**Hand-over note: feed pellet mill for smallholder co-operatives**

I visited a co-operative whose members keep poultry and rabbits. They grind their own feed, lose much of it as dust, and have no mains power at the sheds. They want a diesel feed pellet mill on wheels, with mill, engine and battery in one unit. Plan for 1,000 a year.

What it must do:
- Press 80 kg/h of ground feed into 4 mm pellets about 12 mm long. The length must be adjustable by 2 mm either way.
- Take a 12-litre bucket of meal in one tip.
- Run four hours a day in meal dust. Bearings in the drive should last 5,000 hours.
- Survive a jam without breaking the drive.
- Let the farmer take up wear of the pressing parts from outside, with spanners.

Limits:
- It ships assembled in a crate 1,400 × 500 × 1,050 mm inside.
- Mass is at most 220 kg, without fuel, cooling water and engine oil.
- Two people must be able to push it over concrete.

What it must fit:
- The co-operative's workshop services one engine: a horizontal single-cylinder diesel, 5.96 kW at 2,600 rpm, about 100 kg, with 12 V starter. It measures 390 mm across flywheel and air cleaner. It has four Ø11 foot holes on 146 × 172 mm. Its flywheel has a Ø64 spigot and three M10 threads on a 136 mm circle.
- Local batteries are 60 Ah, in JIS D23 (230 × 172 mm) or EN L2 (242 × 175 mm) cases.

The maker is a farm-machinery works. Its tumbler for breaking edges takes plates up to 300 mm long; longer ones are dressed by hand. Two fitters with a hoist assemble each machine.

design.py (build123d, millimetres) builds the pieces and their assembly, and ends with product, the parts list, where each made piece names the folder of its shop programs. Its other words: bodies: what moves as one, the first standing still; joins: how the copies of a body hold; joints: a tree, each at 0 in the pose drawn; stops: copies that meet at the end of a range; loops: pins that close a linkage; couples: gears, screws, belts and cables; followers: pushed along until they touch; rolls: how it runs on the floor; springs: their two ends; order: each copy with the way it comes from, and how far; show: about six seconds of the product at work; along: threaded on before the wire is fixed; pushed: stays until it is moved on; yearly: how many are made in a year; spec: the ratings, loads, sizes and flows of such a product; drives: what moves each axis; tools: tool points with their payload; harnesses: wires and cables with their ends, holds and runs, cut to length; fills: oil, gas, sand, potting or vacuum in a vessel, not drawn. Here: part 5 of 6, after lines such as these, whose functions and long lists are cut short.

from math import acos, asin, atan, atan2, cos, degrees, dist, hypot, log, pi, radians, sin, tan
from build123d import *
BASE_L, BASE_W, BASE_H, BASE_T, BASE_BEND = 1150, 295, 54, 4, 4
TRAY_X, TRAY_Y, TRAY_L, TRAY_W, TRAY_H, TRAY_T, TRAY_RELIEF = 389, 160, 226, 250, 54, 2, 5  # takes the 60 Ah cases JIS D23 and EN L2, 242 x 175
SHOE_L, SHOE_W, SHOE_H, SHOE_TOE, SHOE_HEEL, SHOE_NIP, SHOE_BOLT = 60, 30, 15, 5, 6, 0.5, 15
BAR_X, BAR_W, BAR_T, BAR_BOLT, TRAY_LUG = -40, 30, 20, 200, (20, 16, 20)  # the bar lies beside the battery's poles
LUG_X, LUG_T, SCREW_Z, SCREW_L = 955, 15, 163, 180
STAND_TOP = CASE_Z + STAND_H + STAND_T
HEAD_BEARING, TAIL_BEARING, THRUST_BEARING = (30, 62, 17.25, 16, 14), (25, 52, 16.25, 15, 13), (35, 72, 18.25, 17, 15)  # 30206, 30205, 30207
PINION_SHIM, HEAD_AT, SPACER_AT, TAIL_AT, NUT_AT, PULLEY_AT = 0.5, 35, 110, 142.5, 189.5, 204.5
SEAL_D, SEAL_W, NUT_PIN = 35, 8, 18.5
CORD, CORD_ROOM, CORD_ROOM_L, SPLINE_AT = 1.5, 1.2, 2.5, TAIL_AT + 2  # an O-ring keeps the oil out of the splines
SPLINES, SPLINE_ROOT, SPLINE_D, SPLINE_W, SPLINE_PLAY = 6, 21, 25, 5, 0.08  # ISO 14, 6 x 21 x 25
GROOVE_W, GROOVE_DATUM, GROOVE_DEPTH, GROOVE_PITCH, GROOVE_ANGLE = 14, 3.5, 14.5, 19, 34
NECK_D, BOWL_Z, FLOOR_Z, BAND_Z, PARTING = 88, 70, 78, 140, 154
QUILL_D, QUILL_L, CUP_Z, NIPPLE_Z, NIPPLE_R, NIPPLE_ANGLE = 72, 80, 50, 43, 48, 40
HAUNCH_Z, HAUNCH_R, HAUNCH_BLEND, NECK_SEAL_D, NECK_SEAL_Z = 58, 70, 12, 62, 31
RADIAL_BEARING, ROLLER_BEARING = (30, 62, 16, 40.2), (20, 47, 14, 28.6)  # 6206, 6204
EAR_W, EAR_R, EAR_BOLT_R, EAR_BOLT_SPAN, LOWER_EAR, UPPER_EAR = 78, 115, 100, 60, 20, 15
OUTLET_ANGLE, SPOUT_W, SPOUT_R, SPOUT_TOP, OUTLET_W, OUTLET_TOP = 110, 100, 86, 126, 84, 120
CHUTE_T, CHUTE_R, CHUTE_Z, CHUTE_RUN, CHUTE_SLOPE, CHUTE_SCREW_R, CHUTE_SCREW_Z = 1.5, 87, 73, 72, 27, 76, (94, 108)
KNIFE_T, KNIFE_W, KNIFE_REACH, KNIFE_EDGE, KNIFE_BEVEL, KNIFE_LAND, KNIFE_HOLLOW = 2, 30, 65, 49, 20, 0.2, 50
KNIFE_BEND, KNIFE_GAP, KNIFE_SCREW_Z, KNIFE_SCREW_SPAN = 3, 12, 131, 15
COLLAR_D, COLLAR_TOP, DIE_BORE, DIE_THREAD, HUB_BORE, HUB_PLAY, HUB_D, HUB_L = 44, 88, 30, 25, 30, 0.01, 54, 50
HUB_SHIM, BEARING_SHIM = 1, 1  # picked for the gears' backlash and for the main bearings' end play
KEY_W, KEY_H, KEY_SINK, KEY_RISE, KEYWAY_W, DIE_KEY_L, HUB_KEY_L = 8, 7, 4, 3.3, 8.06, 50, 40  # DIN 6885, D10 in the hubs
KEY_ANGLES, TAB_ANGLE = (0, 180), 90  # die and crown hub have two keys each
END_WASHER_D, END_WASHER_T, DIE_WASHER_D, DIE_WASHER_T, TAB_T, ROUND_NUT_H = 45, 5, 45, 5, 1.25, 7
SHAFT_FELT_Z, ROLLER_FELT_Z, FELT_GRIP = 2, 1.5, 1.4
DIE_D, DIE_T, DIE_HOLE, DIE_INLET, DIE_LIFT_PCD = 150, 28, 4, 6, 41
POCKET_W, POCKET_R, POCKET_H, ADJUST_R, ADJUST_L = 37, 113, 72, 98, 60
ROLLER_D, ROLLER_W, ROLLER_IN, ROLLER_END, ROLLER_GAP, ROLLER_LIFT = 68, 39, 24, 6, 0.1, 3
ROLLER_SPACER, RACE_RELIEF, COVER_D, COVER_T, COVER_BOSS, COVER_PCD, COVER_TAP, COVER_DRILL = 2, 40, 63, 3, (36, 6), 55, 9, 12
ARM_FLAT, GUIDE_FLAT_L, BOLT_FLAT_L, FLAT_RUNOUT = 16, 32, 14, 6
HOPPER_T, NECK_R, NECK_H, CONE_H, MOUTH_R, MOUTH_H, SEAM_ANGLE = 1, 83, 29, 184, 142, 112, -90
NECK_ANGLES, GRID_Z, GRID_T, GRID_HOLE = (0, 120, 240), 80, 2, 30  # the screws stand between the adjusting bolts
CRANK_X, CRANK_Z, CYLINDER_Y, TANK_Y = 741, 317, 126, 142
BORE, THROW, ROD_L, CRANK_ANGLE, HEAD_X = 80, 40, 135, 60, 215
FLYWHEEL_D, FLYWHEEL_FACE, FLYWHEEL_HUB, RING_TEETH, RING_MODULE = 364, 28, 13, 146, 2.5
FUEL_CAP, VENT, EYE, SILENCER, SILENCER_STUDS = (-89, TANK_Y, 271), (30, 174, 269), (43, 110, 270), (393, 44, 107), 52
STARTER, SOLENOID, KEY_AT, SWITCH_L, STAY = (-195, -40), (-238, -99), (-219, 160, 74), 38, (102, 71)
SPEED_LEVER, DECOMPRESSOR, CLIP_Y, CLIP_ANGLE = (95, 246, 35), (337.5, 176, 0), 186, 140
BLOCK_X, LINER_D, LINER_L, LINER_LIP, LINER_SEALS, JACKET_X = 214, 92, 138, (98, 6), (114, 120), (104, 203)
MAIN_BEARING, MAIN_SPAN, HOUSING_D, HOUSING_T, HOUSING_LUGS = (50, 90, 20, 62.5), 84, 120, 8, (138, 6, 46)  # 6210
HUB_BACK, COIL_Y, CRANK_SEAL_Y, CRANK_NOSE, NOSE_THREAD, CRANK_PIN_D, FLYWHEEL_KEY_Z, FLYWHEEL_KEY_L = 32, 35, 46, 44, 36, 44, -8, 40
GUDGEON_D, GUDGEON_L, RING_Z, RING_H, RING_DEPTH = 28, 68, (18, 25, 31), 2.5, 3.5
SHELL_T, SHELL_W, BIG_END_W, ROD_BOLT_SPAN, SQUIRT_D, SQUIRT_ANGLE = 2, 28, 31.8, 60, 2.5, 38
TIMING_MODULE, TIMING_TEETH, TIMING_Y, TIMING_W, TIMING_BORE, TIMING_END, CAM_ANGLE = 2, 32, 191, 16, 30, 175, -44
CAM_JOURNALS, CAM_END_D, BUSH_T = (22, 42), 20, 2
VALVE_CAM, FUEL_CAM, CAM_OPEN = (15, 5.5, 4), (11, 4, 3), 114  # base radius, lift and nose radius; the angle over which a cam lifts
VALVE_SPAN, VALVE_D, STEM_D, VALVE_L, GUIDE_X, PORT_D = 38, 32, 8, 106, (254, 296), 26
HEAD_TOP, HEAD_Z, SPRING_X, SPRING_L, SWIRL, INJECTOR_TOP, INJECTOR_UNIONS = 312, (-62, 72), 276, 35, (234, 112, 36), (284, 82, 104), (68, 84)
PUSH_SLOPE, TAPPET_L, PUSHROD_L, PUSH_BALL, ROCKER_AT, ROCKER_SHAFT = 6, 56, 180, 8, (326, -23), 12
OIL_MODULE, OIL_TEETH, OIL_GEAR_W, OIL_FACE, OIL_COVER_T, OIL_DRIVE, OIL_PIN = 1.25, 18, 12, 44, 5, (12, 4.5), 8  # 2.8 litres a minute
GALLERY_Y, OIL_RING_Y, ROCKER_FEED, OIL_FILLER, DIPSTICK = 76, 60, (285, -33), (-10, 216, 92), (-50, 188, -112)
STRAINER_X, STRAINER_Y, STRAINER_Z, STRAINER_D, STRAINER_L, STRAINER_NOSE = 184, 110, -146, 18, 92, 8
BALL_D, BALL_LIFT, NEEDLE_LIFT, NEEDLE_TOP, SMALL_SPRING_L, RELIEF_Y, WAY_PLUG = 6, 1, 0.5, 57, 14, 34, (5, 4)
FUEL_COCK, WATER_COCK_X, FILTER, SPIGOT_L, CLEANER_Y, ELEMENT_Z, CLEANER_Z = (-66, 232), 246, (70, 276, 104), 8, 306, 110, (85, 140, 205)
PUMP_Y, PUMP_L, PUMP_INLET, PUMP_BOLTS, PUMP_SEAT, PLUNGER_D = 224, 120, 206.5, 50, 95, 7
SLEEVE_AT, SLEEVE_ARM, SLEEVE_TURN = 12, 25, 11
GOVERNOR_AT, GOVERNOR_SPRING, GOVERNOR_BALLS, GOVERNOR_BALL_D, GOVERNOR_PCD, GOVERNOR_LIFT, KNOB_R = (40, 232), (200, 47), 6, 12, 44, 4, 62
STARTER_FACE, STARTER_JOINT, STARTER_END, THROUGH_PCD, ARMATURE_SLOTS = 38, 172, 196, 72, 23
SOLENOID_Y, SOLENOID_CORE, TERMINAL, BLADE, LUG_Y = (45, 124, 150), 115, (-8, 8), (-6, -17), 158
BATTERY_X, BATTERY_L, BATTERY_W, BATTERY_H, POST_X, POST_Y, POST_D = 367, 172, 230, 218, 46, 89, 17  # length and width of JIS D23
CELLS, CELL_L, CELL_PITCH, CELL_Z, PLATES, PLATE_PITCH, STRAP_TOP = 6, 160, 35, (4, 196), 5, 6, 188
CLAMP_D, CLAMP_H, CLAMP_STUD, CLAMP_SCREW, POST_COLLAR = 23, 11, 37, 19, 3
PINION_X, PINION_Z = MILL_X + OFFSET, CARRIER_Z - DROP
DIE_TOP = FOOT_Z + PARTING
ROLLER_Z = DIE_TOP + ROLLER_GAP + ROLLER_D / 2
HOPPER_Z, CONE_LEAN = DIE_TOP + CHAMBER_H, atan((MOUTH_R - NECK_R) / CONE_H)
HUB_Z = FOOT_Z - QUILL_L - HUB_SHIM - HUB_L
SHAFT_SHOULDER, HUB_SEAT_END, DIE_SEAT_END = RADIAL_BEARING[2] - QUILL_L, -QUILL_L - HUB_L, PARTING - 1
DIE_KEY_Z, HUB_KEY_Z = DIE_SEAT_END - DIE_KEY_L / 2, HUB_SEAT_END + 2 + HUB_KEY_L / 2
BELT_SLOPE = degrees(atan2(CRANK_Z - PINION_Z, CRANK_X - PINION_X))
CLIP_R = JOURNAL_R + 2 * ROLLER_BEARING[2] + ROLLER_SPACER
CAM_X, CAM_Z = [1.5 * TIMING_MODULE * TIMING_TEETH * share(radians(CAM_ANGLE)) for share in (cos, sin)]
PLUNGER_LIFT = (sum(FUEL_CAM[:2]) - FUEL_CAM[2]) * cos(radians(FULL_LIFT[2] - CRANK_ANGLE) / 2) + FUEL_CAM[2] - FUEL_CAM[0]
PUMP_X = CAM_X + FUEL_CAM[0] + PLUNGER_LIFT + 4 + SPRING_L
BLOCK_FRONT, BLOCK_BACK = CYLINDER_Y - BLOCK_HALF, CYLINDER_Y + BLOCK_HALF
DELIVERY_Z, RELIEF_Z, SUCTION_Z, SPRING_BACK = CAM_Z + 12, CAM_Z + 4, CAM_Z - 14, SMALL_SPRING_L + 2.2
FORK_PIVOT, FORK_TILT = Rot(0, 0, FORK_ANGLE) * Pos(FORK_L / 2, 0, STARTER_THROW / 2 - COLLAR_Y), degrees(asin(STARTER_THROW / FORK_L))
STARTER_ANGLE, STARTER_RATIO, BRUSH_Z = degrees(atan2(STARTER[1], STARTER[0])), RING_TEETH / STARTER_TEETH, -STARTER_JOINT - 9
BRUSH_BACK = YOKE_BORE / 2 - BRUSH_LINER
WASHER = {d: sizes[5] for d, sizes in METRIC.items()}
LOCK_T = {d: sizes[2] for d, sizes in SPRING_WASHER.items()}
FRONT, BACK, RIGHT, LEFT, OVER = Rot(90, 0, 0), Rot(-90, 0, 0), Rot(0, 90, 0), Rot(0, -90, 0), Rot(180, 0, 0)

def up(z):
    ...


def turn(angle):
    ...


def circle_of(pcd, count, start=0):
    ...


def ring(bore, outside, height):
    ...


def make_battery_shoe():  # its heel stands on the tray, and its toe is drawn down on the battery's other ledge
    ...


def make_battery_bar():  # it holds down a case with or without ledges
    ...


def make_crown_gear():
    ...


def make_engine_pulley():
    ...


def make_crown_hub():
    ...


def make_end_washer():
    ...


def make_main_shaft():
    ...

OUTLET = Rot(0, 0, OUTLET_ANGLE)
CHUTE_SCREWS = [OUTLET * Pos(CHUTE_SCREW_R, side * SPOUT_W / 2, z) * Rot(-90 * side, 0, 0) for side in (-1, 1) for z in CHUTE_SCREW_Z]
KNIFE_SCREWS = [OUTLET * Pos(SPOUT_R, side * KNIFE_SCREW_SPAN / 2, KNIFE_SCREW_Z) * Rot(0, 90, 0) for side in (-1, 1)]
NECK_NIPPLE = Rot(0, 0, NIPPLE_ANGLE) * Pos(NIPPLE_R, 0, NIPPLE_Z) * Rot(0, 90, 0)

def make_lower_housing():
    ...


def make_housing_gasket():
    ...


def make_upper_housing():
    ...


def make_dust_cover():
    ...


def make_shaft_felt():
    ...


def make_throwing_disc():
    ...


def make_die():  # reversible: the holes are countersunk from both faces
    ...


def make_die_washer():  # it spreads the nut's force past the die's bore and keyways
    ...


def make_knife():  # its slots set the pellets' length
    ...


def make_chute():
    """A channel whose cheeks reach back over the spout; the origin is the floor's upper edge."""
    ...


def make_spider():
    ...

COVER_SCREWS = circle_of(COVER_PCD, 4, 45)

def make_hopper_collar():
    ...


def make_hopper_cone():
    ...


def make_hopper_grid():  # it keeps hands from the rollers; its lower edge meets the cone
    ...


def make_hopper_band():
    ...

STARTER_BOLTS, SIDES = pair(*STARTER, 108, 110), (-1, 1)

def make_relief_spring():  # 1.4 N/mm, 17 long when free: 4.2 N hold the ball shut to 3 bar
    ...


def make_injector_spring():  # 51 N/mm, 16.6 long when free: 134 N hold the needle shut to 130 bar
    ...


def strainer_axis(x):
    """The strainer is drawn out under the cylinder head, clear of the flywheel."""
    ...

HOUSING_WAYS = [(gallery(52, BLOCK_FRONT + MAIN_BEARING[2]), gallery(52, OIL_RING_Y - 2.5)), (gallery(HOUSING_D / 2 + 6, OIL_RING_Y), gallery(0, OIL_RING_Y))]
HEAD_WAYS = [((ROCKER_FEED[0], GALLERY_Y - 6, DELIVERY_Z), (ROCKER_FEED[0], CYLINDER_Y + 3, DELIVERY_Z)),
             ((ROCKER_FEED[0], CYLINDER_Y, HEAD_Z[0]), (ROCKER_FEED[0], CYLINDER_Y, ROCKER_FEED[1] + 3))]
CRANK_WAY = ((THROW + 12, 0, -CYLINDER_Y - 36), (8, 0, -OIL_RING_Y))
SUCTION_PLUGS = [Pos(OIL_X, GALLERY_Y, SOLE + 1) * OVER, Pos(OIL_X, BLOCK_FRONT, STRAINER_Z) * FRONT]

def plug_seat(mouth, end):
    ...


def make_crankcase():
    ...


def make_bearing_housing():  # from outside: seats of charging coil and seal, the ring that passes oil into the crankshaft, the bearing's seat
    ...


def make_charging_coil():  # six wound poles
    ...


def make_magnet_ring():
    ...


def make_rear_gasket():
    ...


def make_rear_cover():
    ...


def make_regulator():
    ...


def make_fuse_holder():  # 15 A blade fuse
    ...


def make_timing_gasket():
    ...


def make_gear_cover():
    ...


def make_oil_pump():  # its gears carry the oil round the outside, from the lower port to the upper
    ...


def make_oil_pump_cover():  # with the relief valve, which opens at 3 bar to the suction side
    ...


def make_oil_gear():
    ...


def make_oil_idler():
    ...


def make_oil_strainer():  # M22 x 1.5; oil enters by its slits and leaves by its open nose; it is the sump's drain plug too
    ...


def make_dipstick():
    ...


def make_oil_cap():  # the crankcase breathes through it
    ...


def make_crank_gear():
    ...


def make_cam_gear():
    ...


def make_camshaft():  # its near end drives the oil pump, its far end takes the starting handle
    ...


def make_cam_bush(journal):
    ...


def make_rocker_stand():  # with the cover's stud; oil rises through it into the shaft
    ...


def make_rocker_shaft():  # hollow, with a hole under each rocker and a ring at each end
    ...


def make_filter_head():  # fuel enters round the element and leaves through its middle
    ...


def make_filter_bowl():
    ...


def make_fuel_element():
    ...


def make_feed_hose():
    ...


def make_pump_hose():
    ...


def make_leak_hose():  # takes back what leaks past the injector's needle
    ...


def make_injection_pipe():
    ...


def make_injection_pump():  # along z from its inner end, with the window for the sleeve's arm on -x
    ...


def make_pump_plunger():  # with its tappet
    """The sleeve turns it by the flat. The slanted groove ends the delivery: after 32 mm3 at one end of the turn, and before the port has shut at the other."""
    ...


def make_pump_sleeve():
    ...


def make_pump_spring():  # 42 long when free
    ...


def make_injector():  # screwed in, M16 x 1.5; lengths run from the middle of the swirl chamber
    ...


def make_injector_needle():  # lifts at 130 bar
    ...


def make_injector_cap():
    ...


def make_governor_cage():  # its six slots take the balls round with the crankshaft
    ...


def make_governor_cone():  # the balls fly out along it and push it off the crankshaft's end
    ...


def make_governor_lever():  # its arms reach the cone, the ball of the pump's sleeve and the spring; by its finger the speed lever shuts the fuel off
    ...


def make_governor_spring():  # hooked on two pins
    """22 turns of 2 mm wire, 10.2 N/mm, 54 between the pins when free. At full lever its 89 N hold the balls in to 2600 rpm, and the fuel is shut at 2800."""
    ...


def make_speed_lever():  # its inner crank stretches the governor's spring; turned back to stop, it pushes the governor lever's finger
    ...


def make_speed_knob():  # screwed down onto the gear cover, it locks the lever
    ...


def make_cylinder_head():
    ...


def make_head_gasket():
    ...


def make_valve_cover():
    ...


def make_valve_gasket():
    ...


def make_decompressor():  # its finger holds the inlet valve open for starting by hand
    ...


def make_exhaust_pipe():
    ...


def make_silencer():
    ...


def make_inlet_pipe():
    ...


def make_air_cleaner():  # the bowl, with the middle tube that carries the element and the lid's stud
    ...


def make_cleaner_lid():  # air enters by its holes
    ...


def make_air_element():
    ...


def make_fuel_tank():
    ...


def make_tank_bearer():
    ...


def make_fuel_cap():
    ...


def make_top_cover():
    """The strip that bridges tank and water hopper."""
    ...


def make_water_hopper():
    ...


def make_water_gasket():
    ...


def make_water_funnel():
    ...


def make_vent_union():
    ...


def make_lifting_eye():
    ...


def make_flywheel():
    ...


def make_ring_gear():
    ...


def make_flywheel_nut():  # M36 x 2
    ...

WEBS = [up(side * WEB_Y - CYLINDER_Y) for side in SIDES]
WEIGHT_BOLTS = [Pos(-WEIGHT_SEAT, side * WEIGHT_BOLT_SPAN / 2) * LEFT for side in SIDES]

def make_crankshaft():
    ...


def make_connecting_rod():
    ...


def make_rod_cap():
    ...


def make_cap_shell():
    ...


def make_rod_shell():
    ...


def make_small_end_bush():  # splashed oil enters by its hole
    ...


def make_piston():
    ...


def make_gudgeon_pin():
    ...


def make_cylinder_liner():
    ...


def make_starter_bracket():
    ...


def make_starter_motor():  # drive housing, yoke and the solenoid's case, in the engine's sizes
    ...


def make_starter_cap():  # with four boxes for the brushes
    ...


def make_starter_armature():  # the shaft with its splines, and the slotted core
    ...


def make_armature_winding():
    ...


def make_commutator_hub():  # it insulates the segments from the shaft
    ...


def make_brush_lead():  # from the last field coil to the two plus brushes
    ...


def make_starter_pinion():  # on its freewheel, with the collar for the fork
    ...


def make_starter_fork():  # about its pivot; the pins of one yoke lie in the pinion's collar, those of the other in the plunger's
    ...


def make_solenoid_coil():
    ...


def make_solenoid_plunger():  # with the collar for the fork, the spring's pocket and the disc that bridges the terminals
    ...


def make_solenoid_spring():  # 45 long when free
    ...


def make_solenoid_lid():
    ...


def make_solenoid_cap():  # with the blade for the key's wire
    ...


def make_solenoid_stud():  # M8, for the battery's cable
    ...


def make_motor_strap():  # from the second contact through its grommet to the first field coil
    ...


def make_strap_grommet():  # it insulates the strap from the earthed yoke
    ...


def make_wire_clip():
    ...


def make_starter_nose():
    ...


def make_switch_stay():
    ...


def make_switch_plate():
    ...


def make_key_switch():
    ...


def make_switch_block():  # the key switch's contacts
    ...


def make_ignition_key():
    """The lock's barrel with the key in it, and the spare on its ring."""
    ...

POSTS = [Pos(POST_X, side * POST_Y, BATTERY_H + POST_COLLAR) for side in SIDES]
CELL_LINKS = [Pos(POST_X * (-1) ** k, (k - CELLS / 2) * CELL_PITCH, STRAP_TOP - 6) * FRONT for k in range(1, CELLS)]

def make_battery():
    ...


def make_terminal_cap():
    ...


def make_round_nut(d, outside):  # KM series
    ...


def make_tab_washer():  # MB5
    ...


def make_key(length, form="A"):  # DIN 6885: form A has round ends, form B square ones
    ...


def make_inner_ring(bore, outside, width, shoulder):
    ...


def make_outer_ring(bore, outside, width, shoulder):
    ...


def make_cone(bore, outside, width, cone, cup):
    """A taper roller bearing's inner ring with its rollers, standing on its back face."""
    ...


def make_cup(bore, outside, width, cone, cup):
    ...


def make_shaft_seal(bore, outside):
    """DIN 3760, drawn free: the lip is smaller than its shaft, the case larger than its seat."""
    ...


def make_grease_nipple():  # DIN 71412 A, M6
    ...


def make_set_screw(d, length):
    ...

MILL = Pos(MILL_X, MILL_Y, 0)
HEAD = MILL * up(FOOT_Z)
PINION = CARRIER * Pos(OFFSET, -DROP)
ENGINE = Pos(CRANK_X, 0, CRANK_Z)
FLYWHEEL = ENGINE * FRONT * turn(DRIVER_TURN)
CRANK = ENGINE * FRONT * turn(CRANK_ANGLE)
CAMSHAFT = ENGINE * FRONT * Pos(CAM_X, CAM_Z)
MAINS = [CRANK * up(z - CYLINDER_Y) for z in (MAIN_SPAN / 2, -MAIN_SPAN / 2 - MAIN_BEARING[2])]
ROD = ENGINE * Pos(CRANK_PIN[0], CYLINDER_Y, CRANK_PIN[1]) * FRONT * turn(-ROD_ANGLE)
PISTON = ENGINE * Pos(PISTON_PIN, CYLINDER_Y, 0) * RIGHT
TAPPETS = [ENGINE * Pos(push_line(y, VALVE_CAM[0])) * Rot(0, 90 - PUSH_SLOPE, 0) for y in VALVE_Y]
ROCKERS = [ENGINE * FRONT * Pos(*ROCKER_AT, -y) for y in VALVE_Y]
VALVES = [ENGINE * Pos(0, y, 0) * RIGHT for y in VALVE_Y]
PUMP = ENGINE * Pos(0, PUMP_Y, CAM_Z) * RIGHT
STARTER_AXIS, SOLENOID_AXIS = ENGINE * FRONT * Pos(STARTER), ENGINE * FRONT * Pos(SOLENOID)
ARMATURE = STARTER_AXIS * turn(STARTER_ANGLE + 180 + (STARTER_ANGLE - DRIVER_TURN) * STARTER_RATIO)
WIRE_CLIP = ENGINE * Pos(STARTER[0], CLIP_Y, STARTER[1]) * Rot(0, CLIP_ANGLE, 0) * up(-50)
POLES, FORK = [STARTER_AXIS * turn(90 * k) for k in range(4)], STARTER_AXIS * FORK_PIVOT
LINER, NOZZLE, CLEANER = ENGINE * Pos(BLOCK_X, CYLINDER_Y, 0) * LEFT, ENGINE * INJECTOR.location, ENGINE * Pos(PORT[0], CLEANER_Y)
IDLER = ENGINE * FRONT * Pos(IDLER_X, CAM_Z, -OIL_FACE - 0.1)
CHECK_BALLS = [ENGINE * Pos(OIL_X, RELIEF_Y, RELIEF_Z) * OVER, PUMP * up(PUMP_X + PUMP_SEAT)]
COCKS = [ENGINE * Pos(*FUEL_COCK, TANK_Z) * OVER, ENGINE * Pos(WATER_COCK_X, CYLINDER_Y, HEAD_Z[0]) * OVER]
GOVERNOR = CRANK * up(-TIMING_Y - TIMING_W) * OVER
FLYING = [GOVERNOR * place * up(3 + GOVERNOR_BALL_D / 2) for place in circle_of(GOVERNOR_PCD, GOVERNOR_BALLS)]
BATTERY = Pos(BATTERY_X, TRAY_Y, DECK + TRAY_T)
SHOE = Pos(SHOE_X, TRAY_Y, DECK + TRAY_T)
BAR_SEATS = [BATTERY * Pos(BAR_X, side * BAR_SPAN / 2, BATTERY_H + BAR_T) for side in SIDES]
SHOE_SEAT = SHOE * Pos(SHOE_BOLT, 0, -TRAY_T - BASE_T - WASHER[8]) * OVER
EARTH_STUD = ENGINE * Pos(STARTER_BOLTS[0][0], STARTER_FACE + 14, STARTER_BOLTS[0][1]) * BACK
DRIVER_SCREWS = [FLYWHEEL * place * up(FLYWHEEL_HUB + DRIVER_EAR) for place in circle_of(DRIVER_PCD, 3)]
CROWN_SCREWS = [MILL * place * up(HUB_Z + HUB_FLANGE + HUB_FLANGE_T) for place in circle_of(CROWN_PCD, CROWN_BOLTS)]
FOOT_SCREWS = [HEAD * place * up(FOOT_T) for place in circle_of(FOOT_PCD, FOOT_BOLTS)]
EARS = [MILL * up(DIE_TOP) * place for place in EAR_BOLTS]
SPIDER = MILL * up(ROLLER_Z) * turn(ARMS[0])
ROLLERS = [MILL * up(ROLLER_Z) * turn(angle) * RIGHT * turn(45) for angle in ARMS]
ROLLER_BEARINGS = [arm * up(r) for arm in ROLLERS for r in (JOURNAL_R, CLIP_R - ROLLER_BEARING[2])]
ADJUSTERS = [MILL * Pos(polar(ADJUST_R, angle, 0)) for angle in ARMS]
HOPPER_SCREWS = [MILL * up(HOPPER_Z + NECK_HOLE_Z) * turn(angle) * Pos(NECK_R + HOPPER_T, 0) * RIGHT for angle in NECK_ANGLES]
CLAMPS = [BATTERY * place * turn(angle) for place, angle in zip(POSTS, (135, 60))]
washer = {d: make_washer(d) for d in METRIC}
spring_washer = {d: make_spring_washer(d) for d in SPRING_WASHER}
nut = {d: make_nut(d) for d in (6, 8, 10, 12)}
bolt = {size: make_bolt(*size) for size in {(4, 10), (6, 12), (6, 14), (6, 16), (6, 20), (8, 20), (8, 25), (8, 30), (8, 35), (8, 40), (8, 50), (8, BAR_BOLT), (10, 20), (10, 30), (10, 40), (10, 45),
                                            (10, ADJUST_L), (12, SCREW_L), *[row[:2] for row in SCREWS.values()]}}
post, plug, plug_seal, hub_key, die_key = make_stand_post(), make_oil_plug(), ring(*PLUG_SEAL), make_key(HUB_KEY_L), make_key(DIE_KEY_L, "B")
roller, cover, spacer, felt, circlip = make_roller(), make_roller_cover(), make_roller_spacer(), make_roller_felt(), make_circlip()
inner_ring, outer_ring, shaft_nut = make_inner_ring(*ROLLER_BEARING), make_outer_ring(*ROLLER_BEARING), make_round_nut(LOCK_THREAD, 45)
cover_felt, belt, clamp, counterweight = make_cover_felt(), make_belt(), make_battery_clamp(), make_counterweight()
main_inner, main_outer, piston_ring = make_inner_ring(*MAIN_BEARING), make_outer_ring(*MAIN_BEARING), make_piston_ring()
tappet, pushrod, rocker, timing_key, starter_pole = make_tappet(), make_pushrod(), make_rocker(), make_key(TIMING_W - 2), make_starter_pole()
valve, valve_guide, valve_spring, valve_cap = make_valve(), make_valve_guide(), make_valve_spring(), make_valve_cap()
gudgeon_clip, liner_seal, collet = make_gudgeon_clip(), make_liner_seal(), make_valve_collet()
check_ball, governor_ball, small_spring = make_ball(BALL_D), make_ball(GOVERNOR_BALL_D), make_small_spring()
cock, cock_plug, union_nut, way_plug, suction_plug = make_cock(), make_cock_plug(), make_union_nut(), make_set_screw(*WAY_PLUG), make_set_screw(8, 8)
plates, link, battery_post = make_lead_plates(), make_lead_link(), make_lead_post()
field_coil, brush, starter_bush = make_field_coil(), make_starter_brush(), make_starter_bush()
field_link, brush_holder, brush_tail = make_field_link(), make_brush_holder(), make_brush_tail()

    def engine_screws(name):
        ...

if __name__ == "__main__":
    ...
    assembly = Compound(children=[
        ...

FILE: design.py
        FLYWHEEL * up(FLYWHEEL_HUB) * make_engine_pulley(),  # Engine pulley-1
        *[place * washer[10] for place in DRIVER_SCREWS],  # Flywheel washer
        *[place * up(WASHER[10]) * spring_washer[10] for place in DRIVER_SCREWS],  # Flywheel lock washer
        *[place * up(WASHER[10] + LOCK_T[10]) * bolt[10, 30] for place in DRIVER_SCREWS],  # Flywheel bolt
        *[PINION * up(PULLEY_AT + side * GROOVE_PITCH / 2) * turn(BELT_SLOPE) * belt for side in (1, -1)],  # Belt
        MILL * up(PINION_Z) * make_crown_gear(),  # Crown gear-1
        MILL * up(HUB_Z) * make_crown_hub(),  # Crown hub-1
        *[place * spring_washer[8] for place in CROWN_SCREWS],  # Crown lock washer
        *[place * up(LOCK_T[8]) * bolt[8, 20] for place in CROWN_SCREWS],  # Crown bolt
        HEAD * up(-QUILL_L - HUB_SHIM) * ring(30.1, 42, HUB_SHIM),  # Hub shim-1
        *[HEAD * turn(angle) * Pos(HUB_BORE / 2 - KEY_SINK, 0, HUB_KEY_Z) * hub_key for angle in KEY_ANGLES],  # Hub key
        MILL * up(HUB_Z - END_WASHER_T) * make_end_washer(),  # End washer-1
        *[MILL * up(HUB_Z - END_WASHER_T - k * ROUND_NUT_H) * shaft_nut for k in (1, 2)],  # Shaft nut

        MILL * up(STAND_TOP) * make_housing_gasket(),  # Housing gasket-1
        HEAD * make_lower_housing(),  # Lower housing-1
        *[place * washer[8] for place in FOOT_SCREWS],  # Housing washer
        *[place * up(WASHER[8]) * bolt[8, 20] for place in FOOT_SCREWS],  # Housing bolt
        HEAD * make_main_shaft(),  # Main shaft-1
        HEAD * up(CUP_Z + THRUST_BEARING[2]) * OVER * make_cone(*THRUST_BEARING),  # Thrust bearing cone-1
        HEAD * up(CUP_Z + THRUST_BEARING[2]) * OVER * make_cup(*THRUST_BEARING),  # Thrust bearing cup-1
        HEAD * up(-QUILL_L) * make_inner_ring(*RADIAL_BEARING),  # Lower bearing inner-1
        HEAD * up(-QUILL_L) * make_outer_ring(*RADIAL_BEARING),  # Lower bearing outer-1
        HEAD * up(SHAFT_SHOULDER) * ring(50.1, 61.8, BEARING_SHIM),  # Bearing shim-1
        HEAD * up(NECK_SEAL_Z + SEAL_W) * OVER * make_shaft_seal(THRUST_BEARING[0], NECK_SEAL_D),  # Neck seal-1
        HEAD * NECK_NIPPLE * make_grease_nipple(),  # Grease nipple-1
        HEAD * up(FLOOR_Z) * make_dust_cover(),  # Dust cover-1
        HEAD * up(FLOOR_Z + SHAFT_FELT_Z) * make_shaft_felt(),  # Shaft felt-1
        *[HEAD * turn(angle) * Pos(DIE_BORE / 2 - KEY_SINK, 0, DIE_KEY_Z) * die_key for angle in KEY_ANGLES],  # Die key
        HEAD * up(COLLAR_TOP) * make_throwing_disc(),  # Throwing disc-1
        MILL * up(DIE_TOP - DIE_T) * make_die(),  # Die-1
        MILL * up(DIE_TOP) * make_die_washer(),  # Die washer-1
        MILL * up(DIE_TOP + DIE_WASHER_T) * turn(TAB_ANGLE - 180) * make_tab_washer(),  # Tab washer-1
        MILL * up(DIE_TOP + DIE_WASHER_T + TAB_T) * make_round_nut(DIE_THREAD, 38),  # Die nut-1
        HEAD * OUTLET * Pos(SPOUT_R, 0, PARTING - DIE_T - KNIFE_GAP - KNIFE_T) * make_knife(),  # Knife-1
        *[HEAD * place * up(KNIFE_T) * washer[6] for place in KNIFE_SCREWS],  # Knife washer
        *[HEAD * place * up(KNIFE_T + WASHER[6]) * spring_washer[6] for place in KNIFE_SCREWS],  # Knife lock washer
        *[HEAD * place * up(KNIFE_T + WASHER[6] + LOCK_T[6]) * bolt[6, 14] for place in KNIFE_SCREWS],  # Knife screw
        HEAD * OUTLET * Pos(CHUTE_R, 0, CHUTE_Z) * make_chute(),  # Chute-1
        *[HEAD * place * up(CHUTE_T) * spring_washer[6] for place in CHUTE_SCREWS],  # Chute lock washer
        *[HEAD * place * up(CHUTE_T + LOCK_T[6]) * bolt[6, 12] for place in CHUTE_SCREWS],  # Chute screw

        SPIDER * make_spider(),  # Spider-1
        *[arm * up(ROLLER_IN) * roller for arm in ROLLERS],  # Roller
        *[arm * up(ROLLER_IN + ROLLER_FELT_Z) * felt for arm in ROLLERS],  # Roller felt
        *[place * inner_ring for place in ROLLER_BEARINGS],  # Roller bearing inner
        *[place * outer_ring for place in ROLLER_BEARINGS],  # Roller bearing outer
        *[place * up(ROLLER_BEARING[2]) * spacer for place in ROLLER_BEARINGS[::2]],  # Roller spacer
        *[arm * up(CLIP_R) * circlip for arm in ROLLERS],  # Circlip
        *[arm * up(ROLLER_IN + ROLLER_W) * cover for arm in ROLLERS],  # Roller cover
        *[arm * up(ROLLER_IN + ROLLER_W + ROLLER_FELT_Z) * cover_felt for arm in ROLLERS],  # Cover felt
        *[arm * up(ROLLER_IN + ROLLER_W + COVER_T) * place * bolt[4, 10] for arm in ROLLERS for place in COVER_SCREWS],  # Cover screw
        MILL * up(DIE_TOP) * make_upper_housing(),  # Upper housing-1
        *[place * up(z) * washer[8] for z in (-LOWER_EAR - WASHER[8], UPPER_EAR) for place in EARS],  # Ear washer
        *[place * up(-LOWER_EAR - WASHER[8]) * OVER * bolt[8, 50] for place in EARS],  # Ear bolt
        *[place * up(UPPER_EAR + WASHER[8]) * spring_washer[8] for place in EARS],  # Ear lock washer
        *[place * up(UPPER_EAR + WASHER[8] + LOCK_T[8]) * nut[8] for place in EARS],  # Ear nut
        *[place * up(ROLLER_Z + ARM_FLAT / 2 + ADJUST_L) * bolt[10, ADJUST_L] for place in ADJUSTERS],  # Adjusting bolt
        *[place * up(DIE_TOP + POCKET_H) * nut[10] for place in ADJUSTERS],  # Lock nut
        MILL * up(HOPPER_Z) * turn(SEAM_ANGLE + 180) * make_hopper_collar(),  # Hopper collar-1
        MILL * up(HOPPER_Z + NECK_H) * turn(SEAM_ANGLE) * make_hopper_cone(),  # Hopper cone-1
        MILL * up(HOPPER_Z + NECK_H + GRID_Z) * make_hopper_grid(),  # Hopper grid-1
        MILL * up(HOPPER_Z + NECK_H + CONE_H) * make_hopper_band(),  # Hopper band-1
        *[place * spring_washer[6] for place in HOPPER_SCREWS],  # Hopper lock washer
        *[place * up(LOCK_T[6]) * bolt[6, 12] for place in HOPPER_SCREWS],  # Hopper screw

        ENGINE * make_crankcase(),  # Crankcase-1
        ENGINE * make_bearing_housing(),  # Bearing housing-1
        ENGINE * make_rear_gasket(),  # Rear gasket-1
        ENGINE * make_rear_cover(),  # Rear cover-1
        ENGINE * make_regulator(),  # Regulator-1
        ENGINE * make_fuse_holder(),  # Fuse holder-1
        ENGINE * make_timing_gasket(),  # Timing gasket-1
        ENGINE * make_gear_cover(),  # Gear cover-1
        ENGINE * make_cylinder_head(),  # Cylinder head-1
        ENGINE * make_head_gasket(),  # Head gasket-1
        ENGINE * make_valve_gasket(),  # Valve gasket-1
        ENGINE * make_valve_cover(),  # Valve cover-1
        ENGINE * Pos(366, CYLINDER_Y, ROCKER_AT[1] + 3) * RIGHT * nut[8],  # Valve cover nut-1
        ENGINE * Pos(DECOMPRESSOR) * BACK * make_decompressor(),  # Decompressor-1
        ENGINE * make_exhaust_pipe(),  # Exhaust pipe-1
        ENGINE * Pos(SILENCER) * make_silencer(),  # Silencer-1
        *[ENGINE * Pos(SILENCER) * place * up(-4) * OVER * nut[6] for place in circle_of(SILENCER_STUDS, 2, -45)],  # Silencer nut
        ENGINE * make_inlet_pipe(),  # Inlet pipe-1
        CLEANER * make_air_cleaner(),  # Air cleaner-1
        CLEANER * up(ELEMENT_Z) * make_air_element(),  # Air element-1
        CLEANER * make_cleaner_lid(),  # Cleaner lid-1
        CLEANER * up(CLEANER_Z[2]) * nut[6],  # Cleaner nut-1
        ENGINE * make_tank_bearer(),  # Tank bearer-1
        ENGINE * make_fuel_tank(),  # Fuel tank-1
        ENGINE * Pos(FUEL_CAP) * make_fuel_cap(),  # Fuel cap-1
        ENGINE * make_top_cover(),  # Top cover-1
        ENGINE * make_water_gasket(),  # Water gasket-1
        ENGINE * make_water_hopper(),  # Water hopper-1
        ENGINE * make_water_funnel(),  # Water funnel-1
        ENGINE * Pos(VENT) * make_vent_union(),  # Vent union-1
        ENGINE * Pos(EYE) * turn(8) * make_lifting_eye(),  # Lifting eye-1

        FLYWHEEL * make_flywheel(),  # Flywheel-1
        FLYWHEEL * make_ring_gear(),  # Ring gear-1
        CRANK * make_crankshaft(),  # Crankshaft-1
        *[CRANK * web * counterweight for web in WEBS],  # Counterweight
        *[CRANK * web * place * bolt[8, 40] for web in WEBS for place in WEIGHT_BOLTS],  # Weight bolt
        CRANK * Pos(CRANK_NOSE / 2 - KEY_SINK, 0, FLYWHEEL_KEY_Z) * make_key(FLYWHEEL_KEY_L),  # Flywheel key-1
        CRANK * up(FLYWHEEL_HUB + 4) * make_flywheel_nut(),  # Flywheel nut-1
        *[place * main_inner for place in MAINS],  # Main bearing inner
        *[place * main_outer for place in MAINS],  # Main bearing outer
        CRANK * up(-CRANK_SEAL_Y - SEAL_W) * make_shaft_seal(MAIN_BEARING[0], 68),  # Crank seal-1
        CRANK * up(-CRANK_SEAL_Y) * make_charging_coil(),  # Charging coil-1
        CRANK * up(1 - CRANK_SEAL_Y) * make_magnet_ring(),  # Magnet ring-1
        ROD * make_connecting_rod(),  # Connecting rod-1
        ROD * make_rod_cap(),  # Rod cap-1
        ROD * make_rod_shell(),  # Rod shell-1
        ROD * make_cap_shell(),  # Cap shell-1
        *[ROD * Pos(-14, side * ROD_BOLT_SPAN / 2) * LEFT * bolt[8, 30] for side in SIDES],  # Rod bolt
        ROD * Pos(ROD_L, 0) * make_small_end_bush(),  # Small end bush-1
        PISTON * make_piston(),  # Piston-1
        *[PISTON * up(z) * turn(120 * k) * piston_ring for k, z in enumerate(RING_Z)],  # Piston ring
        PISTON * FRONT * make_gudgeon_pin(),  # Gudgeon pin-1
        *[PISTON * side * up(GUDGEON_L / 2) * gudgeon_clip for side in (FRONT, BACK)],  # Gudgeon clip
        LINER * make_cylinder_liner(),  # Cylinder liner-1
        *[LINER * up(z) * liner_seal for z in LINER_SEALS],  # Liner seal

        CRANK * up(-TIMING_Y) * make_crank_gear(),  # Crank gear-1
        CAMSHAFT * up(-TIMING_Y) * make_cam_gear(),  # Cam gear-1
        *[shaft * Pos(TIMING_BORE / 2 - KEY_SINK, 0, -TIMING_Y - TIMING_W / 2) * timing_key for shaft in (CRANK, CAMSHAFT)],  # Timing key
        CAMSHAFT * make_camshaft(),  # Camshaft-1
        CAMSHAFT * up(-BLOCK_FRONT) * OVER * make_cam_bush(CAM_JOURNALS[0]),  # Front cam bush-1
        CAMSHAFT * up(-BLOCK_BACK) * make_cam_bush(CAM_JOURNALS[1]),  # Rear cam bush-1
        CAMSHAFT * up(SEAL_W - SPEED_LEVER[1] - 14) * OVER * make_shaft_seal(CAM_END_D, SEAL_D),  # Cam seal-1
        *[place * tappet for place in TAPPETS],  # Tappet
        *[place * up(TAPPET_L) * pushrod for place in TAPPETS],  # Pushrod
        ROCKERS[0] * up(-VALVE_SPAN / 2) * make_rocker_stand(),  # Rocker stand-1
        ROCKERS[0] * up(-VALVE_SPAN / 2) * make_rocker_shaft(),  # Rocker shaft-1
        *[place * rocker for place in ROCKERS],  # Rocker
        *[place * up(HEAD_X) * valve for place in VALVES],  # Valve
        *[place * up(GUIDE_X[0]) * valve_guide for place in VALVES],  # Valve guide
        *[place * up(SPRING_X) * valve_spring for place in VALVES],  # Valve spring
        *[place * up(SPRING_X + SPRING_L) * valve_cap for place in VALVES],  # Valve cap
        *[place * up(SPRING_X + SPRING_L) * turn(angle) * collet for place in VALVES for angle in (0, 180)],  # Valve collet

        ENGINE * Pos(strainer_axis(STRAINER_X)) * RIGHT * make_oil_strainer(),  # Oil strainer-1
        ENGINE * make_oil_pump(),  # Oil pump-1
        CAMSHAFT * up(-OIL_FACE - 0.1) * make_oil_gear(),  # Oil gear-1
        IDLER * turn(180 / OIL_TEETH) * make_oil_idler(),  # Oil idler-1
        ENGINE * make_oil_pump_cover(),  # Oil pump cover-1
        *[place * check_ball for place in CHECK_BALLS],  # Check ball
        CHECK_BALLS[0] * up(SPRING_BACK - SMALL_SPRING_L) * make_relief_spring(),  # Relief spring-1
        CHECK_BALLS[1] * up(SPRING_BACK - SMALL_SPRING_L) * small_spring,  # Delivery spring-1
        CHECK_BALLS[0] * up(SPRING_BACK + 8) * make_set_screw(8, 8),  # Relief plug-1
        *[ENGINE * place * suction_plug for place in SUCTION_PLUGS],  # Suction plug
        *[place * way_plug for place in (CRANK * plug_seat(*CRANK_WAY), *[ENGINE * plug_seat(*oilway) for oilway in HOUSING_WAYS + HEAD_WAYS])],  # Oilway plug
        ENGINE * Pos(DIPSTICK) * Rot(-45, 0, 0) * make_dipstick(),  # Dipstick-1
        ENGINE * Pos(OIL_FILLER) * make_oil_cap(),  # Oil cap-1

        *[place * cock for place in COCKS],  # Cock
        *[place * up(11) * Rot(shut, 0, 0) * cock_plug for place, shut in zip(COCKS, (0, 90))],  # Cock plug
        ENGINE * make_feed_hose(),  # Feed hose-1
        ENGINE * make_filter_head(),  # Filter head-1
        ENGINE * Pos(FILTER) * up(-8) * make_filter_bowl(),  # Filter bowl-1
        ENGINE * Pos(FILTER) * up(-14) * OVER * make_fuel_element(),  # Fuel element-1
        ENGINE * make_pump_hose(),  # Pump hose-1
        PUMP * up(PUMP_X) * make_injection_pump(),  # Injection pump-1
        PUMP * up(PUMP_X + SLEEVE_AT) * turn(-SLEEVE_TURN) * make_pump_sleeve(),  # Pump sleeve-1
        PUMP * up(CAM_X + FUEL_CAM[0] + PLUNGER_LIFT) * turn(-SLEEVE_TURN) * make_pump_plunger(),  # Pump plunger-1
        PUMP * up(PUMP_X - SPRING_L) * make_pump_spring(),  # Pump spring-1
        ENGINE * make_injection_pipe(),  # Injection pipe-1
        *[place * union_nut for place in (PUMP * up(PUMP_X + PUMP_L), NOZZLE * Pos(16, 0, INJECTOR_UNIONS[0]) * RIGHT)],  # Union nut
        NOZZLE * make_injector(),  # Injector-1
        NOZZLE * make_injector_needle(),  # Injector needle-1
        NOZZLE * up(NEEDLE_TOP) * make_injector_spring(),  # Injector spring-1
        NOZZLE * make_injector_cap(),  # Injector cap-1
        ENGINE * make_leak_hose(),  # Leak hose-1
        GOVERNOR * make_governor_cage(),  # Governor cage-1
        *[place * governor_ball for place in FLYING],  # Governor ball
        GOVERNOR * make_governor_cone(),  # Governor cone-1
        ENGINE * make_governor_lever(),  # Governor lever-1
        ENGINE * Pos(GOVERNOR_AT[0], *GOVERNOR_SPRING) * RIGHT * make_governor_spring(),  # Governor spring-1
        ENGINE * Pos(SPEED_LEVER) * BACK * make_speed_lever(),  # Speed lever-1
        ENGINE * Pos(SPEED_LEVER) * BACK * Pos(KNOB_R, 0) * make_speed_knob(),  # Speed knob-1

        ENGINE * make_starter_bracket(),  # Starter bracket-1
        ENGINE * make_starter_motor(),  # Starter motor-1
        STARTER_AXIS * make_starter_nose(),  # Starter nose-1
        STARTER_AXIS * make_starter_cap(),  # Starter cap-1
        *[STARTER_AXIS * up(z) * starter_bush for z in (-3, -STARTER_END - 7)],  # Starter bush
        ARMATURE * make_starter_armature(),  # Starter armature-1
        ARMATURE * make_armature_winding(),  # Armature winding-1
        ARMATURE * make_commutator_hub(),  # Commutator hub-1
        *[place * starter_pole for place in POLES],  # Starter pole
        *[place * field_coil for place in POLES],  # Field coil
        *[place * turn(-45) * field_link for place in POLES[:3]],  # Field link
        POLES[1] * make_brush_lead(),  # Brush lead-1
        *[place * up(BRUSH_Z) * brush_tail for place in POLES[1::2]],  # Brush tail
        *[place * up(BRUSH_Z) * brush_holder for place in POLES],  # Brush holder
        *[place * up(BRUSH_Z) * brush for place in POLES],  # Starter brush
        *[place * Pos(BRUSH_BACK, 0, BRUSH_Z) * LEFT * small_spring for place in POLES],  # Brush spring
        ARMATURE * make_starter_pinion(),  # Starter pinion-1
        FORK * Rot(0, -FORK_TILT, 0) * make_starter_fork(),  # Starter fork-1
        ENGINE * make_solenoid_lid(),  # Solenoid lid-1
        SOLENOID_AXIS * up(-SOLENOID_CORE) * make_solenoid_coil(),  # Solenoid coil-1
        SOLENOID_AXIS * make_solenoid_plunger(),  # Solenoid plunger-1
        SOLENOID_AXIS * up(-SOLENOID_CORE) * make_solenoid_spring(),  # Solenoid spring-1
        SOLENOID_AXIS * make_solenoid_cap(),  # Solenoid cap-1
        SOLENOID_AXIS * make_solenoid_stud(),  # Solenoid stud-1
        SOLENOID_AXIS * Pos(*TERMINAL, -LUG_Y - 5) * OVER * nut[8],  # Solenoid nut-1
        SOLENOID_AXIS * make_motor_strap(),  # Motor strap-1
        SOLENOID_AXIS * make_strap_grommet(),  # Strap grommet-1
        EARTH_STUD * up(2) * spring_washer[10],  # Earth lock washer-1
        EARTH_STUD * up(2 + LOCK_T[10]) * nut[10],  # Earth nut-1
        WIRE_CLIP * make_wire_clip(),  # Wire clip-1
        ENGINE * Pos(KEY_AT[0], *STAY) * RIGHT * make_switch_stay(),  # Switch stay-1
        ENGINE * make_switch_plate(),  # Switch plate-1
        ENGINE * Pos(KEY_AT) * make_key_switch(),  # Key switch-1
        ENGINE * Pos(KEY_AT) * make_switch_block(),  # Switch block-1
        ENGINE * Pos(KEY_AT) * make_ignition_key(),  # Ignition key-1

        *engine_screws("Bearing bolt"),  # Bearing bolt
        *engine_screws("Oil pump screw"),  # Oil pump screw
        *engine_screws("Rear cover screw"),  # Rear cover screw
        *engine_screws("Regulator screw"),  # Regulator screw
        *engine_screws("Holder screw"),  # Holder screw
        *engine_screws("Gear cover bolt"),  # Gear cover bolt
        *engine_screws("Pump bolt"),  # Pump bolt
        *engine_screws("Filter screw"),  # Filter screw
        *engine_screws("Head bolt"),  # Head bolt
        *engine_screws("Rocker screw"),  # Rocker screw
        *engine_screws("Exhaust bolt"),  # Exhaust bolt
        *engine_screws("Inlet bolt"),  # Inlet bolt
        *engine_screws("Water hopper bolt"),  # Water hopper bolt
        *engine_screws("Funnel bolt"),  # Funnel bolt
        *engine_screws("Bearer bolt"),  # Bearer bolt
        *engine_screws("Tank bolt"),  # Tank bolt
        *engine_screws("Bracket bolt"),  # Bracket bolt
        *engine_screws("Starter bolt"),  # Starter bolt
        *engine_screws("Through bolt"),  # Through bolt
        *engine_screws("Solenoid screw"),  # Solenoid screw
        *engine_screws("Stay bolt"),  # Stay bolt

        BATTERY * make_battery(),  # Battery-1
        SHOE * make_battery_shoe(),  # Battery shoe-1
        *[SHOE * Pos(SHOE_BOLT, 0, z) * washer[8] for z in (SHOE_H, -TRAY_T - BASE_T - WASHER[8])],  # Shoe washer
        SHOE * Pos(SHOE_BOLT, 0, SHOE_H + WASHER[8]) * bolt[8, 35],  # Shoe bolt-1
        SHOE_SEAT * spring_washer[8],  # Shoe lock washer-1
        SHOE_SEAT * up(LOCK_T[8]) * nut[8],  # Shoe nut-1
        BATTERY * Pos(BAR_X, 0, BATTERY_H) * make_battery_bar(),  # Battery bar-1
        *[place * washer[8] for place in BAR_SEATS],  # Bar washer
        *[place * up(WASHER[8]) * spring_washer[8] for place in BAR_SEATS],  # Bar lock washer
        *[place * up(WASHER[8] + LOCK_T[8]) * bolt[8, BAR_BOLT] for place in BAR_SEATS],  # Bar bolt
        *[BATTERY * place * turn(angle) * plates for place in GridLocations(0, CELL_PITCH, 1, CELLS) for angle in (0, 180)],  # Lead plates
        *[BATTERY * place * link for place in CELL_LINKS],  # Lead link
        *[BATTERY * place * battery_post for place in POSTS],  # Lead post
        *[place * clamp for place in CLAMPS],  # Battery clamp
        *[place * Pos(CLAMP_SCREW, -6, 6) * FRONT * bolt[6, 20] for place in CLAMPS],  # Clamp screw
        *[place * Pos(CLAMP_SCREW, 6, 6) * BACK * nut[6] for place in CLAMPS],  # Clamp nut
        *[place * Pos(CLAMP_STUD, 0, 7) * nut[8] for place in CLAMPS],  # Stud nut
        CLAMPS[1] * up(CLAMP_H) * make_terminal_cap(),  # Terminal cap-1
    ])


# The product

RED, ORANGE, BLACK, ENGINE_RED, ENGINE_GREY = "#e80c1c paint", "#f78a0a paint", "#17181a paint", "#c8102e paint", "#2c3032 paint"
STEEL, IRON, DARK, ZINC = "mild steel S235", "cast iron", "blackened steel", "zinc steel"
DIESEL = "diesel engine, horizontal single cylinder 80 x 80, hopper-cooled, 5.96 kW at 2600 rpm, with 12 V 1.2 kW starter motor, key switch, 15 A fuse and charging coil"
BATTERY_UNIT = "lead-acid starter battery 12 V 60 Ah"
PLUS_X, PLUS_Y, MINUS_Y, ABOVE, BELOW = [1, 0, 0], [0, 1, 0], [0, -1, 0], [0, 0, 1], [0, 0, -1]


def copies(name, *numbers):
    """copies("Pin", 4) is Pin-1 to Pin-4; copies("Pin", 5, 8) is Pin-5 to Pin-8."""
    first, last = numbers if len(numbers) == 2 else (1, *numbers)
    return [f"{name}-{k}" for k in range(first, last + 1)]


def single(*names):
    return [f"{name}-1" for name in names]


def point(place, *local):
    return [round(v, 3) for v in (place * Pos(*local or (0, 0, 0))).position]


def way(place, local=(0, 0, 1)):
    return [round(v, 6) for v in (place * Pos(local)).position - place.position]


def thread(d, pitch, z0, z1, place=Pos(), male=False):
    return {"male": male, "d": d, "pitch": pitch, "from": point(place, 0, 0, z0), "to": point(place, 0, 0, z1)}


def put(names, side=None, travel=60, **more):
    return {"put": [names] if isinstance(names, str) else names, **({"from": side, "travel": travel} if side else {}), **more}


def in_turn(names, side, travel=60):
    return [put(name, side, travel) for name in names]


MADE = {
    "Base": (STEEL, BLACK), "Base rib": (STEEL, BLACK), "Axle": (STEEL, BLACK), "Wheel": ("PP", "#f5141c plastic"),
    "Battery tray": (STEEL, BLACK), "Tension bracket": (STEEL, BLACK), "Engine rail": (STEEL, BLACK), "Rail lug": (STEEL, BLACK),
    "Stand foot": (STEEL, RED), "Stand top": (STEEL, RED), "Case front": (STEEL, RED), "Case shell": (STEEL, RED), "Stand post": (STEEL, RED),
    "Filler neck": (STEEL, RED), "Plug boss": (STEEL, RED), "Hatch ring": (STEEL, RED),
    "Pinion carrier": (IRON, "#222426 paint"), "Carrier gasket": ("card", "card"), "Pinion shaft": ("case-hardening steel 20MnCr5", "steel"),
    "Pinion spacer": ("steel C45", "steel"), "Splined flange": ("steel C45", DARK), "Mill pulley": (IRON, "#77736c paint"),
    "Engine pulley": (IRON, "#38393a paint"), "Crown gear": ("case-hardening steel 20MnCr5", "steel"), "Crown hub": ("steel C45", "steel"), "End washer": (STEEL, "steel"),
    "Lower housing": (IRON, RED), "Upper housing": (IRON, RED), "Main shaft": ("alloy steel 42CrMo4", "steel"), "Dust cover": (STEEL, DARK),
    "Shaft felt": ("felt", "felt"), "Throwing disc": (IRON, "cast iron"), "Die": ("case-hardening steel 20MnCr5", "steel"), "Knife": ("steel C45", DARK),
    "Chute": ("steel DC01", ORANGE), "Spider": ("alloy steel 42CrMo4", "steel"), "Roller": ("case-hardening steel 20MnCr5", "steel"),
    "Roller cover": (STEEL, DARK), "Roller spacer": (STEEL, "steel"), "Roller felt": ("felt", "felt"),
    "Hopper collar": ("steel DC01", ORANGE), "Hopper cone": ("steel DC01", ORANGE), "Hopper band": ("steel DC01", ORANGE),
    "Housing gasket": ("card", "card"), "Tray lip": (STEEL, BLACK), "Battery shoe": (STEEL, BLACK),
    "Tray lug": (STEEL, BLACK), "Battery bar": ("PP", "black plastic"), "Hopper grid": ("steel DC01", ORANGE),
    "Hatch gasket": ("card", "card"), "Hatch cover": (STEEL, RED), "Cover felt": ("felt", "felt"),
    "Pad sleeve": (STEEL, DARK), "Die washer": ("steel C45", "steel"),
}

STANDARD = {
    "Tension washer": ("ISO7089 M12", ZINC), "Tension screw": (f"ISO4017 M12x{SCREW_L}", ZINC), "Tension nut": ("ISO4032 M12", ZINC),
    "Anchor washer": ("ISO7089 M8", ZINC), "Anchor bolt": ("ISO4017 M8x25", ZINC), "Anchor nut": ("ISO4032 M8", ZINC),
    "Pad bolt": ("ISO4017 M10x40", DARK),  # class 8.8, tightened to 45 N m
    "Engine washer": ("ISO7089 M10", DARK), "Engine bolt": ("ISO4017 M10x45", DARK), "Engine nut": ("ISO4032 M10", DARK),
    "Stand washer": ("ISO7089 M10", DARK), "Stand bolt": ("ISO4017 M10x40", DARK), "Stand nut": ("ISO4032 M10", DARK),
    "Carrier washer": ("ISO7089 M10", DARK), "Carrier bolt": ("ISO4017 M10x20", DARK), "Pinion washer": ("ISO7089 M16", DARK),
    "Spline seal": (f"ORING {SPLINE_D}x{CORD}", "black rubber"),  # NBR
    "Pulley washer": ("ISO7089 M8", ZINC), "Pulley bolt": ("ISO4017 M8x20", DARK),
    "Flywheel washer": ("ISO7089 M10", DARK), "Flywheel bolt": ("ISO4017 M10x30", "steel"),
    "Crown bolt": ("ISO4017 M8x20", DARK), "End bolt": ("ISO4017 M10x25", DARK),
    "Housing washer": ("ISO7089 M8", ZINC), "Housing bolt": ("ISO4017 M8x20", DARK),
    # These ball bearings are sealed on both sides and greased for life; the 6206 has clearance C3 for its m5 seat
    "Lower bearing inner": ("BEARING 6206-2RS C3", "steel"), "Lower bearing outer": ("BEARING 6206-2RS C3", "steel"),
    "Roller bearing inner": ("BEARING 6204-2RS", "steel"), "Roller bearing outer": ("BEARING 6204-2RS", "steel"),
    "Knife washer": ("ISO7089 M6", DARK), "Knife screw": ("ISO4017 M6x14", DARK), "Chute screw": ("ISO4017 M6x12", DARK),
    "Hatch screw": ("ISO4017 M6x16", DARK), "Cover screw": ("ISO4017 M4x10", DARK),
    "Ear bolt": ("ISO4017 M8x50", DARK), "Ear washer": ("ISO7089 M8", ZINC), "Ear nut": ("ISO4032 M8", DARK),
    "Adjusting bolt": (f"ISO4017 M10x{ADJUST_L}", DARK), "Lock nut": ("ISO4032 M10", DARK),
    "Shoe washer": ("ISO7089 M8", DARK), "Shoe bolt": ("ISO4017 M8x35", DARK), "Shoe nut": ("ISO4032 M8", DARK),
    "Bar washer": ("ISO7089 M8", DARK), "Bar bolt": (f"ISO4017 M8x{BAR_BOLT}", DARK),  # tightened to 1 N m
    "Hopper screw": ("ISO4017 M6x12", DARK),
    "Clamp screw": ("ISO4017 M6x20", ZINC), "Clamp nut": ("ISO4032 M6", ZINC), "Stud nut": ("ISO4032 M8", ZINC), "Earth nut": ("ISO4032 M10", ZINC),
}

# Finish and material: the pieces' grams
ENGINE_PARTS = {
    (ENGINE_GREY, IRON): {"Crankcase": 25600, "Bearing housing": 1800, "Gear cover": 3410, "Oil pump": 360, "Oil pump cover": 150},
    (ENGINE_GREY, "steel"): {"Rear cover": 310, "Tank bearer": 340, "Starter bracket": 1760, "Bearing bolt": 14, "Oil pump screw": 10, "Rear cover screw": 4.9,
                             "Gear cover bolt": 34, "Bracket bolt": 45},
    (ENGINE_GREY, "aluminium"): {"Filter head": 100, "Filter bowl": 42, "Inlet pipe": 130}, (ENGINE_RED, "steel"): {"Fuel tank": 2040, "Top cover": 290},
    (ENGINE_RED, IRON): {"Water hopper": 8090}, ("#eef0ec plastic", "PA6"): {"Water funnel": 79}, ("chrome", "zinc"): {"Fuel cap": 170},
    ("#55585a paint", IRON): {"Cylinder head": 7270}, ("#4a4442 paint", "aluminium"): {"Valve cover": 180}, ("#41484c paint", "steel"): {"Exhaust pipe": 480},
    ("#282d32 paint", "steel"): {"Silencer": 730}, ("#474946 paint", IRON): {"Flywheel": 19600}, ("#3b3f42 paint", "steel"): {"Ring gear": 1730},
    ("#232629 paint", "steel"): {"Starter motor": 2280, "Starter cap": 400, "Solenoid lid": 43}, ("#4a5258 paint", "aluminium"): {"Starter nose": 200},
    ("#3c4044 paint", "aluminium"): {"Regulator": 61}, (BLACK, "steel"): {"Air cleaner": 260, "Cleaner lid": 210, "Switch stay": 37},
    (ZINC, "steel"): {"Speed lever": 83, "Decompressor": 41, "Injection pipe": 65, "Union nut": 13, "Lifting eye": 58, "Oil strainer": 97, "Dipstick": 26,
                      "Wire clip": 1.6, "Switch plate": 38, "Valve cover nut": 5.1, "Cleaner nut": 2.4, "Solenoid nut": 5.1, "Solenoid screw": 1.9,
                      "Regulator screw": 8.2, "Holder screw": 4.9, "Filter screw": 4.9, "Pump bolt": 14, "Water hopper bolt": 14, "Bearer bolt": 11,
                      "Through bolt": 12, "Stay bolt": 53},
    (ZINC, "zinc"): {"Key switch": 74}, ("#3d3a39 plastic", "brass"): {"Ignition key": 38},
    ("brass", "steel"): {"Funnel bolt": 5.3, "Tank bolt": 9.9, "Starter bolt": 32, "Exhaust bolt": 12, "Inlet bolt": 12},
    ("brass", "brass"): {"Vent union": 28, "Cock": 25, "Cock plug": 12},
    ("bronze", "bronze"): {"Small end bush": 33, "Front cam bush": 23, "Rear cam bush": 43, "Starter bush": 8.4},
    ("copper", "copper"): {"Head gasket": 58, "Charging coil": 110, "Armature winding": 310, "Field coil": 140, "Solenoid coil": 360, "Solenoid stud": 13,
                           "Motor strap": 13, "Field link": 1.2, "Brush lead": 11, "Brush tail": 0.6},
    ("cast iron", IRON): {"Cylinder liner": 1610, "Valve guide": 31, "Piston ring": 14}, ("steel", "ductile iron"): {"Crankshaft": 4070},
    ("aluminium", "aluminium"): {"Piston": 360}, ("aluminium", "steel"): {"Rod shell": 31, "Cap shell": 31},
